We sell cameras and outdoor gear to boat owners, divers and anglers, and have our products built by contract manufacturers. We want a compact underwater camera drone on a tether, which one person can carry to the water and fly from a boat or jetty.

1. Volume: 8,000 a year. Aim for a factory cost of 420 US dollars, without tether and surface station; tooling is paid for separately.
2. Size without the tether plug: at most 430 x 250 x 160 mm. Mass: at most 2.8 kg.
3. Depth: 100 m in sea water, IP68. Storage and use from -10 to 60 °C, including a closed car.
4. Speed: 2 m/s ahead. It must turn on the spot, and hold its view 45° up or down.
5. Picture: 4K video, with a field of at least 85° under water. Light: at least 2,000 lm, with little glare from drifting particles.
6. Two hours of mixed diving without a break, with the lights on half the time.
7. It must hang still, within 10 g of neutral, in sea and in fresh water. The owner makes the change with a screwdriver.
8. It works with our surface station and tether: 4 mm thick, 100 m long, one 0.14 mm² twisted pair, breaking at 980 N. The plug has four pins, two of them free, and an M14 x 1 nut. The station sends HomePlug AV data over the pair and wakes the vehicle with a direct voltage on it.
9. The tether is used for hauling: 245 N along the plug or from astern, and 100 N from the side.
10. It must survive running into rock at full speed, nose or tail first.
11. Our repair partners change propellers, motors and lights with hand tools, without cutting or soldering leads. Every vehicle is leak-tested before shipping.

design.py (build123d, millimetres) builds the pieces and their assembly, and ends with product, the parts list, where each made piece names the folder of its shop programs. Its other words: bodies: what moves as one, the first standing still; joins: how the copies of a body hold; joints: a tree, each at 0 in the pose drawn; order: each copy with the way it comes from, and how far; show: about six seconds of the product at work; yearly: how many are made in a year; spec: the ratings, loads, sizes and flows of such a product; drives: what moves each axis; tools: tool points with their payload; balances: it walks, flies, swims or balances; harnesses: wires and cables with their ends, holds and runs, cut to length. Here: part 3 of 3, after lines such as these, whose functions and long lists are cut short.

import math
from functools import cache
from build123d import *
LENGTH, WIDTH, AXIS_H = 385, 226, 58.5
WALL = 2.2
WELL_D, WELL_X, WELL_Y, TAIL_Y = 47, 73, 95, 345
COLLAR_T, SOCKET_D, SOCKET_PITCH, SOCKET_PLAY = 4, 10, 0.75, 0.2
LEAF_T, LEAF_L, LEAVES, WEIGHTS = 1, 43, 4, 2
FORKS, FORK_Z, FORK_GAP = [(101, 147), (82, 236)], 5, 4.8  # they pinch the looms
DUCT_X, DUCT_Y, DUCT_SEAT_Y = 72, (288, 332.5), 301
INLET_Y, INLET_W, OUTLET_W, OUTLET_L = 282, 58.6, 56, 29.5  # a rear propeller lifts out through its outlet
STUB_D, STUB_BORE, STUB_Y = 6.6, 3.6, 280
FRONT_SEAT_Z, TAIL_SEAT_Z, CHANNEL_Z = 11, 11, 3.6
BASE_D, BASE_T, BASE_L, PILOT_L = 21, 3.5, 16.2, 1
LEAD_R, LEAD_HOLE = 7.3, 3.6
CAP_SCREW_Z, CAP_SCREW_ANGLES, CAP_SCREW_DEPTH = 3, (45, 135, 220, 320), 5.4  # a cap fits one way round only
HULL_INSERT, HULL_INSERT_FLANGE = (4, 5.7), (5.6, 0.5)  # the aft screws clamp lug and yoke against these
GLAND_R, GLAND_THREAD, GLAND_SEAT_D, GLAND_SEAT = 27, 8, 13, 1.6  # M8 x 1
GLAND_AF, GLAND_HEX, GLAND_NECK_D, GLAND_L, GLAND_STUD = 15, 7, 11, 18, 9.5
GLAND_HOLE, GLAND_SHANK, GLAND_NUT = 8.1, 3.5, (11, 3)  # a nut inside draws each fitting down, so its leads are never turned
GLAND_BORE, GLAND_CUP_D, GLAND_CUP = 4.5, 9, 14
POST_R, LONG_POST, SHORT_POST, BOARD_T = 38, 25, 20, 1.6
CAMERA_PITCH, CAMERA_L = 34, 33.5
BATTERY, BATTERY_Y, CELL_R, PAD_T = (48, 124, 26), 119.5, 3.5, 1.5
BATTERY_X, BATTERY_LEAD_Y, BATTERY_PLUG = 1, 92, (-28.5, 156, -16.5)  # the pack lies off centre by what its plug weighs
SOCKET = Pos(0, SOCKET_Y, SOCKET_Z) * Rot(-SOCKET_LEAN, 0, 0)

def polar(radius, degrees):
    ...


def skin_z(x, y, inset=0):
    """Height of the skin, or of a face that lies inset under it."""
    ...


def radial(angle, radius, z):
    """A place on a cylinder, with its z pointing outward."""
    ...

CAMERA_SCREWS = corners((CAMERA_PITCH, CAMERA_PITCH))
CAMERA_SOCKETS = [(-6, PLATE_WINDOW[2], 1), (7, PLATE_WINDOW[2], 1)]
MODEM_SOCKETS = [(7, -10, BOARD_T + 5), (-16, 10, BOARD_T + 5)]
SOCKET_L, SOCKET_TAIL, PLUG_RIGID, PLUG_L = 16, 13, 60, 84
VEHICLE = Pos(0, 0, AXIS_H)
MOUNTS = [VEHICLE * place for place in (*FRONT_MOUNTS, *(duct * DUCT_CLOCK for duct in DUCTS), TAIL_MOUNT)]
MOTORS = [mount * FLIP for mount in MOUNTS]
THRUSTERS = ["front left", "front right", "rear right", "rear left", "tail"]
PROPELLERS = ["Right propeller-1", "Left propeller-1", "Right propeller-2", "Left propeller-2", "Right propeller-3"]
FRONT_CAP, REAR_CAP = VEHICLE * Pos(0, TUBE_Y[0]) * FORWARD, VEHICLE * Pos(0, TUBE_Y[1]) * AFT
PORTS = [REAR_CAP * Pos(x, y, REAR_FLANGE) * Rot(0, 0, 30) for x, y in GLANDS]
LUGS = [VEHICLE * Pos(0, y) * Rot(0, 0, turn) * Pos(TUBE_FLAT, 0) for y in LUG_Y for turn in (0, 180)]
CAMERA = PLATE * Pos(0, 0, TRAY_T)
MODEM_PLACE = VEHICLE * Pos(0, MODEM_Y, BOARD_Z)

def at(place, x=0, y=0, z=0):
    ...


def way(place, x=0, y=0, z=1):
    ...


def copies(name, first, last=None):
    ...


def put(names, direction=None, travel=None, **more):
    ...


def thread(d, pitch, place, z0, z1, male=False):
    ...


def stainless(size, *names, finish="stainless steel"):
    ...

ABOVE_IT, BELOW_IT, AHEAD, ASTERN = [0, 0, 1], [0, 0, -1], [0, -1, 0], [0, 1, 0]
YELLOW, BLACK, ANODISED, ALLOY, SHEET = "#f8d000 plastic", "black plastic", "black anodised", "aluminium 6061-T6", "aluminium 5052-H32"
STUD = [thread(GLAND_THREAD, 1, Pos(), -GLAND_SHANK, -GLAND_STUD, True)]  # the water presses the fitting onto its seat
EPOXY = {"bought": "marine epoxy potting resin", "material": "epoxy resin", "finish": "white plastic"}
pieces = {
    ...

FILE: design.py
    "LED pad": {"bought": "insulating thermal pad 14.6 x 0.2, glass cloth, 2 W/mK, 3 kV, adhesive on both sides", "material": "silicone", "finish": "grey rubber"},
    "Battery pad": {"bought": "double-sided foam tape 48 x 1.5", "material": "foam", "finish": "grey rubber"},
    "Battery strap": {"bought": "hook-and-loop strap 12 x 200", "material": "fabric", "finish": "black fabric", "flexible": True, "grams": 1.5},
    "Camera": {"bought": "4K camera module 38 x 38, 1/2.3 inch 12 MP, 4 mm f/3 lens, autofocus from 50 mm, encoder and 64 GB, 5 V 3 W", "finish": BLACK, "grams": 32,
               "threads": [thread(2, 0.4, Pos(x, y), 0, 5.5) for x, y in CAMERA_SCREWS]},
    "Modem": {"bought": "HomePlug AV power-line modem module, 5 V 2 W", "finish": "green plastic", "grams": 12},
    "Depth sensor": {"bought": "pressure and temperature sensor MS5837-30BA in an M8 x 1 fitting, I2C, 3.3 V", "finish": ANODISED, "grams": 5, "threads": STUD},
    "Vent plug": {"bought": "pressure relief valve M8 x 1, opens at 0.7 bar from inside, tight to 30 bar from outside", "material": ALLOY, "finish": ANODISED, "threads": STUD},
    "Tether socket": {"bought": "waterproof 4-pin bulkhead socket, 100 m, 5 A, with potted leads", "finish": BLACK, "grams": 9,
                      "threads": [thread(SOCKET_D, SOCKET_PITCH, Pos(), -1, -SOCKET_TAIL, True), thread(14, 1, Pos(), 11, SOCKET_L, True)]},
    "Fitting nut": {"bought": "panel nut M8 x 1, 11 across flats, with nylon patch", "material": ALLOY, "finish": ANODISED, "threads": [thread(GLAND_THREAD, 1, Pos(), 0, -GLAND_NUT[1])]},
    "Hull insert": {"bought": "flanged heat-set insert M3 x 5.7", "material": "stainless steel 316", "finish": "stainless steel",
                    "threads": [thread(3, 0.5, Pos(0, 0, HULL_INSERT_FLANGE[1]), 0, -HULL_INSERT[1])]},
    "Tether plug": {"bought": "waterproof 4-pin tether plug with O-ring and coupling nut, 980 N", "finish": "#242426 plastic", "grams": 18,
                    "threads": [thread(14, 1, Pos(), 11.6, SOCKET_L)]},
    "Lamp pad": {"bought": "self-adhesive rubber strip 4 x 1, 12 long", "material": "rubber NBR", "finish": "black rubber"},
    "Lamp glass": {"bought": "toughened glass disc 20.7 x 3", "material": "glass", "finish": "clear"},
    "Reflector": {"bought": "LED reflector 14.8 mm for 5050 emitters, metallised", "material": "PC", "finish": "aluminium"},
    "Loom potting": EPOXY, "Lead potting": EPOXY, "Tether potting": EPOXY, "Lamp potting": EPOXY,
    **{name: {"bought": f"hexagon standoff M2.5 x {length}, male and female", "material": ALLOY, "finish": "aluminium",
              "threads": [thread(2.5, 0.45, Pos(), 0, -5, True), thread(2.5, 0.45, Pos(), length, length - 6)]}
       for name, length in (("Long standoff", LONG_POST), ("Short standoff", SHORT_POST))},
    "Clinch standoff": {"bought": "STANDOFF M2.5x6"}, "Clinch nut": {"bought": "CLINCH M2.5"}, **stainless("INSERT M3x4", "Trim insert"),
    **{name: {"bought": f"ORING {size}", "material": "rubber NBR"}
       for name, size in (("Cap O-ring", "83x2"), ("Window O-ring", "29.5x1.5"), ("Fitting O-ring", "8x2"), ("Lamp O-ring", "17x1.5"))},
    **stainless("DIN6799 2.3", "Shaft clip"), **stainless("ISO7089 M3", "Thrust washer"),
    **stainless("TAPPING 2.9x9.5", "Shell screw", "Hull screw"),
    **stainless("TAPPING 2.2x6.5", "Rim screw", "Fascia screw", "Tail screw", "Duct screw", "Clamp screw"),
    # Screws that stand in wet aluminium go in with PTFE jointing paste, which keeps the brine out of their threads
    **stainless("ISO4762 M2x5 with nylon patch", "Motor screw", "Hub screw", "Camera screw"),
    **stainless("ISO4762 M2x8 with nylon patch", "Port screw", finish="blackened steel"),
    **stainless("ISO7045 M2.5x5 with nylon patch", "Cap screw", "Tray screw", "Board screw", "Plate screw"), **stainless("ISO7045 M2.5x6 with nylon patch", "Lug screw"),
    **stainless("ISO7045 M2.5x8 with nylon patch", "Stay screw"), **stainless("ISO7045 M3x10 with nylon patch", "Yoke screw"),
    **stainless("ISO7045 M3x6", "Trim screw"),
}
POTTINGS = [*copies("Loom potting", 2), *copies("Lead potting", 3), "Tether potting-1"]


def motor_steps(k):
    out, back, aside = way(MOTORS[k - 1]), way(MOUNTS[k - 1]), way(MOTORS[k - 1], -1, 0, 0)
    return [{"group": f"rotor {k}", "steps": [put(f"Rotor bell-{k}"), put(f"Motor shaft-{k}", back, 30), put(f"Shaft clip-{2 * k}", aside, 15), put(f"Motor rotor-{k}", back, 30)]},
            {"group": f"motor {k}", "steps": [
                put(f"Motor base-{k}"), put(f"Motor stator-{k}", out, 20), put(f"Sleeve bearing-{2 * k - 1}", out, 10), put(f"Sleeve bearing-{2 * k}", back, 10),
                put(f"@rotor {k}", out, 30), put(f"Thrust washer-{k}", back, 10), put(f"Shaft clip-{2 * k - 1}", aside, 15)]}]


def thruster_steps(k):
    out, back = way(MOTORS[k - 1]), way(MOUNTS[k - 1])
    return [put(f"@motor {k}", out, 60), put(copies("Motor screw", 3 * k - 2, 3 * k), back, 40),
            put(PROPELLERS[k - 1], out, 60), put(copies("Hub screw", 3 * k - 2, 3 * k), out, 40)]


def lamp_steps(k):
    return {"group": f"lamp {k}", "steps": [put(f"Lamp body-{k}"), put(f"LED pad-{k}", AHEAD, 15), put(f"LED board-{k}", AHEAD, 15), put(f"Lamp potting-{k}", in_place="poured"),
                                            *(put(f"{name}-{k}", AHEAD, 15) for name in ("Reflector", "Lamp O-ring", "Lamp glass", "Lamp bezel"))]}


def cap_screw_steps(end, first):
    return [put(f"Cap screw-{first + k}", way(end * radial(a, 0, 0)), 15) for k, a in enumerate(CAP_SCREW_ANGLES)]


def feed_through_steps(k):
    return {"group": f"feed-through {k}", "steps": [put(f"Feed-through-{k}"), put(POTTINGS[k - 1], in_place="poured"), put(f"Fitting O-ring-{k}", AHEAD, 15)]}


# No wire has a joint in the water: each unit's own leads are potted in its feed-through, and are plugged to the drive board inside the hull.
# The hull is built, closed and pressure-tested on these leads, upright in a stand over the shell's stern, and is then laid in and the leads tied down
order = [
    *(step for k in range(1, 6) for step in motor_steps(k)), lamp_steps(1), lamp_steps(2),
    *({"group": f"clamp {k}", "steps": [put(f"Lamp clamp-{k}"), put(f"Lamp pad-{k}", ABOVE_IT, 25)]} for k in (1, 2)),
    {"group": "right duct", "steps": [put("Duct-1"), *thruster_steps(3)]},
    {"group": "left duct", "steps": [put("Duct-2"), *thruster_steps(4)]},
    {"group": "tail thruster", "steps": [put("Tail mount-1"), *thruster_steps(5)]},
    {"group": "nose", "steps": [put("Front cap-1"), put(copies("Cap O-ring", 2), in_place="opened"), put("Window O-ring-1", AHEAD, 10), put("Dome window-1", AHEAD, 15),
                                put("Port ring-1", AHEAD, 20), put(copies("Port screw", 4), AHEAD, 20)]},
    {"group": "tray", "steps": [put("Tray-1"), put(copies("Clinch standoff", 8), BELOW_IT, 40), put(copies("Clinch nut", 2), ASTERN, 10),
                                put("Battery pad-1", BELOW_IT, 40), put("Battery-1", BELOW_IT, 40), put(copies("Battery strap", 2), in_place="threaded")]},
    {"group": "camera", "steps": [put("Camera plate-1"), put("Camera-1", AHEAD, 20), put(copies("Camera screw", 4), ASTERN, 15)]},
    {"group": "belly", "steps": [put("Lower shell-1"), put(copies("Trim insert", 2), BELOW_IT, 15)]},
    {"group": "trim weight", "steps": [put("Trim case-1"), put("Trim slug-1", ABOVE_IT, 15), put("Trim slug-2", ABOVE_IT, 15)]},
    put("Upper shell-1"), put(copies("Hull insert", 2), BELOW_IT, 30), put("Tether yoke-1", BELOW_IT, 70),
    put("Socket spacer-1", way(SOCKET), 20), put("Tether socket-1", way(SOCKET), 20),
    *thruster_steps(1), *thruster_steps(2),
    put("@tail thruster", BELOW_IT, 60), put(copies("Tail screw", 2), BELOW_IT, 60),
    put("@right duct", BELOW_IT, 50), put("@left duct", BELOW_IT, 50), put(copies("Duct screw", 8), BELOW_IT, 50),
    put("@lamp 1", BELOW_IT, 50), put("@lamp 2", BELOW_IT, 50), put("@clamp 1", BELOW_IT, 50), put("@clamp 2", BELOW_IT, 50), put(copies("Clamp screw", 4), BELOW_IT, 50),
    *map(feed_through_steps, range(1, 7)),
    {"group": "core", "steps": [
        put("Rear cap-1"), put(copies("Cap O-ring", 3, 4), in_place="opened"), put(copies("Fitting O-ring", 7, 8), ASTERN, 10),
        put(["Depth sensor-1", "Vent plug-1"], ASTERN, 20), *(put(f"@feed-through {k}", ASTERN, 20) for k in range(1, 7)), put(copies("Fitting nut", 8), AHEAD, 25),
        put("Heat post-1", AHEAD, 30), put("Thermal pad-1", AHEAD, 10), put(copies("Short standoff", 4), AHEAD, 15), put("Drive board-1", AHEAD, 30),
        put(copies("Long standoff", 2), AHEAD, 25), put("@tray", AHEAD, 60), put(copies("Tray screw", 2), AHEAD, 15),
        put(["Main board-1", "Modem-1"], ABOVE_IT, 50), put(copies("Board screw", 6), ABOVE_IT, 50),
        put(copies("Tray stay", 2), ABOVE_IT, 50), put(copies("Stay screw", 2), AHEAD, 25), put(copies("Stay screw", 3, 4), ABOVE_IT, 50),
        put("@camera", AHEAD, 30), put(copies("Plate screw", 2), AHEAD, 50)]},

    {"group": "hull", "steps": [
        put("Pressure tube-1"),
        *(step for k, lug_place in enumerate(LUGS, 1) for step in (put(f"Tube lug-{k}", way(lug_place, 1, 0, 0), 15), put(copies("Lug screw", 2 * k - 1, 2 * k), way(lug_place, 1, 0, 0), 20))),
        put("@core", ASTERN, 270), *cap_screw_steps(REAR_CAP, 1 + len(CAP_SCREW_ANGLES)), put("@nose", AHEAD, 50), *cap_screw_steps(FRONT_CAP, 1)]},
    put("@hull", BELOW_IT, 90), put([*copies("Hull screw", 2), *copies("Yoke screw", 2)], BELOW_IT, 70),
    put("Fascia-1", AHEAD, 50), put(copies("Fascia screw", 2), BELOW_IT, 50),
    put("@belly", BELOW_IT, 70), put([*copies("Shell screw", 10), *copies("Rim screw", 2)], BELOW_IT, 80),
    *(put(copies(name, 2 * k + 1, 2 * k + 2), BELOW_IT, 20) for name, count in (("Balance filler", LEAVES - WEIGHTS), ("Balance weight", WEIGHTS)) for k in range(count)),
    put("@trim weight", BELOW_IT, 20), put(copies("Trim screw", 2), BELOW_IT, 20), put("Tether plug-1", way(SOCKET), 20),
]

# Rails
#   VM     battery, 11.1 V, 18 A without end and 25 A for seconds; a 20 A fuse guards its AWG12 lead (21 A) and XT60 plug (30 A):
#          five 8 A motor drivers, limited to 3.1 A and 4.65 A for seconds, and two lamp drivers, all on the drive board
#   VLINK  VM behind a 2 A fuse, through the Link harness to the main board
#   +5V    step-down converter on the main board, 2 A: camera 0.6 A (Camera harness) and modem 0.4 A (Modem harness)
#   +3V3   regulator on the main board, 0.1 A: controller, motion sensors and, through the Control harness, the depth sensor
#   CHARGE 12.6 V, 3 A from the tether socket, by AWG22 (5 A) and 6 A contacts through an ideal diode and a 4 A fuse to VM;
#          the diode takes 0.02 V, so the charge ends at 4.19 V a cell
# Loads
#   front motors 1 and 2: drivers U1 and U2, by the left and right loom; lamps, 6 V 1.5 A: U6 and U7, by the same looms
#   rear motors 3 and 4 and tail motor 5: U3 to U5, by their own leads; depth sensor: I2C, by its lead
#   there is no stop button: the controller holds the bridges off by DRVOFF until the pilot frees them, and when the surface
#   station's voltage leaves the tether, +5V and +3V3 die, the speed and lamp lines fall, and all seven drivers sleep
CONTROL_NETS = ["SDA", "SCL", "GND", "DRVOFF", "LAMP", "SPEED5", "SPEED2", "SPEED3", "SPEED4", "SPEED1", "NFAULT", "+3V3"]
LINK_NETS, TETHER_NETS = ["VLINK", "GND", "PAIR_A", "PAIR_B"], ["CHARGE", "GND", "PAIR_A", "PAIR_B"]
SENSOR_NETS, MODEM_NETS, CAMERA_NETS = ["+3V3", "SCL", "SDA", "GND"], ["+5V", "GND", "PAIR_A", "PAIR_B"], ["+5V", "GND", "TX", "RX"]
PHASES = {"U": "red", "V": "black", "W": "orange"}
COLOURS = ["red", "black", "white", "blue", "yellow", "green", "orange", "grey", "brown", "violet", "pink", "red"]
LEAD_L = 68  # inside the cap: the drive board is plugged while it is held 30 off its standoffs
ACROSS, SIDES = [1, 0, 0], {1: "Left", -1: "Right"}


def lead_through(side, *points):
    return [at(VEHICLE, side * x, y, z) for x, y, z in points]


def header(ref, board="Drive board-1", **more):
    return {"board": board, "ref": ref, **more}


def potted_header(ref):
    """These housings go on once the leads are through the rear cap and its nut."""
    return header(ref, fitted_in_place=True, keyed="a numbered sleeve on each lead, and the same number printed beside its socket")


def stator_leads(k):
    motor = MOTORS[k - 1]
    return {"on": f"Motor stator-{k}", "by": "lead", "at": at(motor, LEAD_R, 0, 1), "out": way(motor, z=-1),
            "pins": {phase: at(motor * Pos(LEAD_R, 0, 1), *polar(0.85, 120 * i)) for i, phase in enumerate(PHASES)}}


def phase_wires(k):
    return [[f"M{k}{phase}", f"drive.{pin}", f"motor.{phase}", f"AWG24 flex {colour}", 2.6] for pin, (phase, colour) in enumerate(reversed(PHASES.items()), 1)]  # rms in a phase


def potted(k):
    return {"by": POTTINGS[k - 1], "at": at(PORTS[k - 1], z=GLAND_L - GLAND_CUP / 2), "along": ASTERN, "after": POTTINGS[k - 1]}


def laid_down(place, along, **how):
    """A hold that is closed once the hull lies in the shell."""
    return {**how, "at": at(VEHICLE, *place), "along": along, "after": "Yoke screw-2"}


def loom(k, side):
    """A front motor's and a lamp's leads run aft together in spiral wrap."""
    return {"name": f"{SIDES[side]} loom", "after": "Clamp screw-4",
            "ends": {"drive": potted_header(f"J{k}"), "dimmer": potted_header(f"J{5 + k}"), "motor": stator_leads(k),
                     "lamp": header("J1", f"LED board-{k}", out=ASTERN, after=f"LED board-{k}")},
            "holds": {"split": {"at": at(PORTS[k - 1], z=-GLAND_STUD - 3), "along": ASTERN}, "gland": potted(k),
                      "corner": laid_down((side * 49, INLET_Y - 4.8, FORK_Z), ACROSS, by="glue", on="Upper shell-1"),
                      **{f"fork {n}": {"by": "Upper shell-1", "at": at(VEHICLE, side * x, y, FORK_Z), "along": AHEAD} for n, (x, y) in enumerate(FORKS, 1)},
                      "notch": {"by": "glue", "on": "Upper shell-1", "at": at(MOUNTS[k - 1], WELL_D / 2 + 1, 0, CHANNEL_Z), "along": ASTERN},  # keeps the leads off the blades
                      "branch": {"at": at(VEHICLE, side * 91, 70, 6), "along": [-side * 0.8, -0.6, 0]}},
            "runs": [["drive", 46, "split", 24, "gland"], ["dimmer", 52, "split"],
                     {"via": ["gland", 63, *lead_through(side, (26, 297, -8), (30, 301, -2), (34, 296, 4), (36.5, 285, 5)), "corner"], "cover": "sleeve"},
                     {"via": ["corner", 58, *lead_through(side, (62, 272, 5), (77, 254, 5)), "fork 2", 93, *lead_through(side, (89, 197, 5)), "fork 1", 84,
                              *lead_through(side, (103, 100, 5), (100, 82, 5)), "branch"], "cover": "grey spiral"},
                     ["branch", 26, *lead_through(side, (80, 64.5, 11)), "notch", 21, "motor"],
                     ["branch", 43, *lead_through(side, (76, 65, 4.8), (70, 59, 4.8)), "lamp"]],
            "wires": [*phase_wires(k), [f"LED{k}A>LED_A", "dimmer.1", "lamp.1", "AWG24 flex white", 1.5], [f"LED{k}K>LED_K", "dimmer.2", "lamp.2", "AWG24 flex blue", 1.5]]}


def duct_leads(k, side):
    """Sleeved, tied to the loom's feed-through, and glued where they leave the nose cone, so that they don't flutter in the intake."""
    return {"name": f"{THRUSTERS[k - 1].capitalize()} leads", "after": f"@motor {k}", "ends": {"drive": potted_header(f"J{k}"), "motor": stator_leads(k)},
            "holds": {"gland": potted(k), "neck": laid_down((side * 31, 285, -14.5), ASTERN, tie=f"Feed-through-{1 if side > 0 else 2}"),
                      "stub": {"by": "glue", "on": f"Duct-{k - 2}", "at": at(VEHICLE, side * DUCT_X, STUB_Y, 0), "along": ASTERN}},
            "runs": [["drive", LEAD_L, "gland"],
                     {"via": ["gland", 55, *lead_through(side, (12, 298, -24), (21, 304, -20), (30, 297, -15)), "neck", 65,
                              *lead_through(side, (37, 278, -15), (50, 272, -11), (60, 266, -6), (69, 269, -1.5)), "stub"], "cover": "sleeve"}, ["stub", 25, "motor"]],
            "wires": phase_wires(k)}


def tail_leads(k):
    return {"name": "Tail leads", "after": f"@motor {k}", "ends": {"drive": potted_header(f"J{k}"), "motor": stator_leads(k)},
            "holds": {"gland": potted(k), "loop": laid_down((0, TAIL_Y - WELL_D / 2 - 3.6, -6), ACROSS, by="glue", on="Tail mount-1"),
                      "hole": {"by": "glue", "on": "Tail mount-1", "at": at(MOUNTS[k - 1], WELL_D / 2 + 2, 0, CHANNEL_Z), "along": ASTERN}},
            "runs": [["drive", LEAD_L, "gland"],
                     {"via": ["gland", 70, *lead_through(1, (13, 301, 20), (19, 308, 5), (13, 315, -5)), "loop", 55,
                              *lead_through(1, (-11, 314, -4), (-13, 306, 5), (-4, 308, 13)), "hole"], "cover": "sleeve"}, ["hole", 22, "motor"]],
            "wires": phase_wires(k)}


def socket_leads(k):
    """They leave the yoke ahead in a sleeve, turn aft over its arch, and are taped to the shell."""
    tapes = {f"tape {n}": {"by": "tape", "on": "Upper shell-1", "at": at(VEHICLE, -22, y, skin_z(22, y, WALL + 1.8)), "along": AHEAD} for n, y in enumerate((250, 200), 1)}
    return {"name": "Socket leads", "after": "Tether socket-1",
            "ends": {"drive": potted_header("J9"),
                     "socket": {"on": "Tether socket-1", "by": "lead", "at": at(VEHICLE * SOCKET, z=-SOCKET_TAIL), "out": way(SOCKET, z=-1), "row": way(SOCKET, 0, 1, 0), "pitch": 1.6}},
            "holds": {"gland": potted(k), **tapes},
            "runs": [["drive", LEAD_L, "gland"],
                     {"via": ["gland", 105, *lead_through(-1, (12, 303, 23), (20, 313, 23), (26, 304, 30), (22, 275, 41)), "tape 1", 52, "tape 2"], "cover": "twisted"},
                     {"via": ["tape 2", 72, *lead_through(-1, (19, 178, 48), (10, 164, 47), (1, 170, 47.4), (0, 180, 47.4)), "socket"], "cover": "sleeve"}],
            "wires": [[net, f"drive.{pin}", f"socket.{pin}", *((f"AWG22 flex {colour}", 3) if pin < 3 else (f"AWG26 flex {colour}", 0.05))]
                      for pin, (net, colour) in enumerate(zip(TETHER_NETS, COLOURS), 1)]}


def battery_leads():
    """The XT60 pair lies in the open beside the pack, where fingers reach both halves; it is plugged last and pulled first."""
    def half(name, after, mate, end, out, run, **more):
        plug = {"by": "XT60", "at": at(VEHICLE, *BATTERY_PLUG), "out": out, "row": ABOVE_IT, "mates": f"{mate}.plug", "after": "Plate screw-2"}
        return {"name": name, "after": after, "ends": {"fixed": end, "plug": plug}, "runs": [["fixed", *run, "plug"]], **more,
                "wires": [["GND", "fixed.1", "plug.1", "AWG12 silicone black", 18], ["VBAT", "fixed.2", "plug.2", "AWG12 silicone red", 18]]}

    x, _, z = BATTERY_PLUG
    pack = {"on": "Battery-1", "by": "lead", "at": at(VEHICLE, BATTERY_X - BATTERY[0] / 2, BATTERY_LEAD_Y, z), "out": [-0.6, 0.8, 0], "row": ABOVE_IT, "pitch": 7.2}
    return [half("Battery lead", "Battery-1", "Battery pigtail", pack, AHEAD, [54]),
            half("Battery pigtail", "Tray screw-2", "Battery lead", header("J8", out=AHEAD), ASTERN, [70, at(VEHICLE, -10, 206, z)])]


def jumper(name, after, first, second, run, nets, size, amps):
    """Pin to pin between two ends."""
    return {"name": name, "after": after, "ends": {"a": first, "b": second}, "runs": [run],
            "wires": [[net, f"a.{pin}", f"b.{pin}", f"{size} {colour}", amps if pin < 3 else 0.05] for pin, (net, colour) in enumerate(zip(nets, COLOURS), 1)]}


def twisted(*via):
    return {"via": ["a", *via, "b"], "cover": "twisted"}


def unit_socket(copy, pins, place, socket, out):
    return {"on": copy, "by": f"JST GH {pins}", "at": at(place, *socket), "out": out, "row": ACROSS}


harnesses = [
    loom(1, 1), loom(2, -1), duct_leads(3, -1), duct_leads(4, 1), tail_leads(5), socket_leads(6),
    jumper("Depth sensor lead", "Depth sensor-1", header("J10", fitted_in_place=True),
           {"on": "Depth sensor-1", "by": "lead", "at": at(PORTS[6], z=-GLAND_STUD), "out": AHEAD, "row": ACROSS, "pitch": 1}, ["a", 56, "b"], SENSOR_NETS, "AWG28", 0.05),
    *battery_leads(),
    jumper("Control", "Stay screw-4", header("J11"), header("J1", "Main board-1"), ["a", 48, "b"], CONTROL_NETS, "AWG28", 0.05),
    jumper("Link", "Stay screw-4", header("J12"), header("J2", "Main board-1"), twisted(45), LINK_NETS, "AWG26", 0.7),
    jumper("Modem", "Stay screw-4", header("J3", "Main board-1"), unit_socket("Modem-1", 4, MODEM_PLACE, MODEM_SOCKETS[1], ABOVE_IT), twisted(55), MODEM_NETS, "AWG28", 0.4),
    jumper("Camera", "Plate screw-2", header("J4", "Main board-1"), unit_socket("Camera-1", 5, CAMERA, CAMERA_SOCKETS[0], ASTERN),
           twisted(105, *lead_through(-1, (6, 125, 16), (6, 90, 12))), CAMERA_NETS, "AWG28", 0.6),
    jumper("Ethernet", "Plate screw-2", unit_socket("Modem-1", 4, MODEM_PLACE, MODEM_SOCKETS[0], ABOVE_IT), unit_socket("Camera-1", 4, CAMERA, CAMERA_SOCKETS[1], ASTERN),
           twisted(42), ["ETH_TX+", "ETH_TX-", "ETH_RX+", "ETH_RX-"], "AWG28", 0.05),
    {"name": "Tether",
     "ends": {"plug": {"on": "Tether socket-1", "drawn": "Tether plug-1", "by": "M12 4", "at": at(VEHICLE * SOCKET, z=PLUG_L), "out": way(SOCKET)},
              "surface": {"by": "open", "at": at(VEHICLE, 14, 268, 202), "out": [-0.37, -0.42, -0.83]}},
     "runs": [["plug", 74.6, "surface"]],
     "cables": [{"kind": "2x0.14 twisted pair yellow flex cable with 980 N aramid braid and foamed PE jacket", "d": 4, "from": "plug", "to": "surface",
                 "cores": [["PAIR_A", "3", "1", "white", 0.05], ["PAIR_B", "4", "2", "blue", 0.05]]}]},
]

product = {
    "name": "Underwater camera drone with five thrusters",
    "yearly": 8000,
    "pieces": pieces,
    "bodies": {"hull": [], **{f"{name} propeller": [f"Motor shaft-{k}", f"Rotor bell-{k}", f"Motor rotor-{k}", f"Thrust washer-{k}", PROPELLERS[k - 1],
                                                    *copies("Shaft clip", 2 * k - 1, 2 * k), *copies("Hub screw", 3 * k - 2, 3 * k)]
                              for k, name in enumerate(THRUSTERS, 1)}},
    # The heat post lies in thermal adhesive; pads and weights stick by their own, and the pottings by curing
    "joins": [*(join for k in range(1, 6) for join in (
        [f"Motor stator-{k}", f"Motor base-{k}", "glue"], [f"Motor rotor-{k}", f"Rotor bell-{k}", "glue"], [f"Motor shaft-{k}", f"Rotor bell-{k}", "press"],
        [f"Sleeve bearing-{2 * k - 1}", f"Motor base-{k}", "press"], [f"Sleeve bearing-{2 * k}", f"Motor base-{k}", "press"])),
        *(join for k in (1, 2) for join in (
            [f"LED pad-{k}", f"Lamp body-{k}", "glue"], [f"LED board-{k}", f"LED pad-{k}", "glue"],
            [f"Lamp potting-{k}", f"Lamp body-{k}", "glue"], [f"Lamp pad-{k}", f"Lamp clamp-{k}", "glue"])),
        *([resin, f"Feed-through-{k}", "glue"] for k, resin in enumerate(POTTINGS, 1)),
        *([post, "Tray-1", "press"] for post in copies("Clinch standoff", 8) + copies("Clinch nut", 2)),  # self-clinching
        *([nut, "Lower shell-1", "press"] for nut in copies("Trim insert", 2)), *([nut, "Upper shell-1", "press"] for nut in copies("Hull insert", 2)),  # knurled and set with heat
        *([band, "Battery-1", "tie"] for band in copies("Battery strap", 2)),  # closed by hook and loop
        ["Tether socket-1", "Tether yoke-1", "glue"],  # high-strength thread locker, which also keeps the brine out of the thread
        ["Heat post-1", "Rear cap-1", "glue"], ["Thermal pad-1", "Heat post-1", "glue"],
        ["Battery pad-1", "Tray-1", "glue"], ["Battery-1", "Battery pad-1", "glue"], ["Trim slug-1", "Trim case-1", "glue"], ["Trim slug-2", "Trim slug-1", "glue"]],
    "joints": [{"name": name, "type": "hinge", "on": "hull", "moves": f"{name} propeller", "at": at(motor, z=BASE_L / 2), "axis": way(motor)} for name, motor in zip(THRUSTERS, MOTORS)],
    # Direct drive. 3.1 A give 0.05 N m, and 10.5 V give 5,000 rpm: 10 N of thrust at rest and 5.6 N at 2 m/s, where the drag is about 11 N
    "drives": [{"joint": name, "by": [f"Motor stator-{k}", f"Motor rotor-{k}"], "rated": 0.05, "peak": 0.075, "speed": 30000} for k, name in enumerate(THRUSTERS, 1)],
    "tools": [{"on": "Camera-1", "at": at(CAMERA, z=CAMERA_L - 0.5), "payload_kg": 0}],
    "balances": True,
    "order": order,
    "harnesses": harnesses,
    "show": [{"light": True, "seconds": 0.5},
             {"move": {"front left": 1080, "front right": -1080, "tail": 1080}, "seconds": 1.5, "steady": True},  # dive
             {"move": {"rear right": -1440, "rear left": 1440}, "seconds": 1.5, "steady": True},  # run ahead
             {"move": {"rear right": -2160, "rear left": 720}, "seconds": 1, "steady": True},  # turn on the spot
             {"move": {"front left": 2160, "front right": -2160, "tail": 0, "rear right": -3240, "rear left": 1800}, "seconds": 1.5, "steady": True}],  # film, nose down
    # The motors and lamps stand in the open water, which cools them; in air they may run for seconds only
    "spec": {"grams": 2450, "size": [WIDTH, LENGTH, None], "depth_m": 100, "ip": 68, "volts": 11.1, "watts": 28, "run_hours": 2, "celsius": [-10, 60],
             # The tether's working load, a quarter of its strength, along the plug and from astern, and a snatch from the side, at the end of the plug's rigid part
             "loads": [{"on": "Tether plug-1", "newtons": newtons, "way": direction, "at": at(VEHICLE * SOCKET, z=PLUG_RIGID)}
                       for newtons, direction in ((245, way(SOCKET)), (245, ASTERN), (100, ACROSS))]},
}
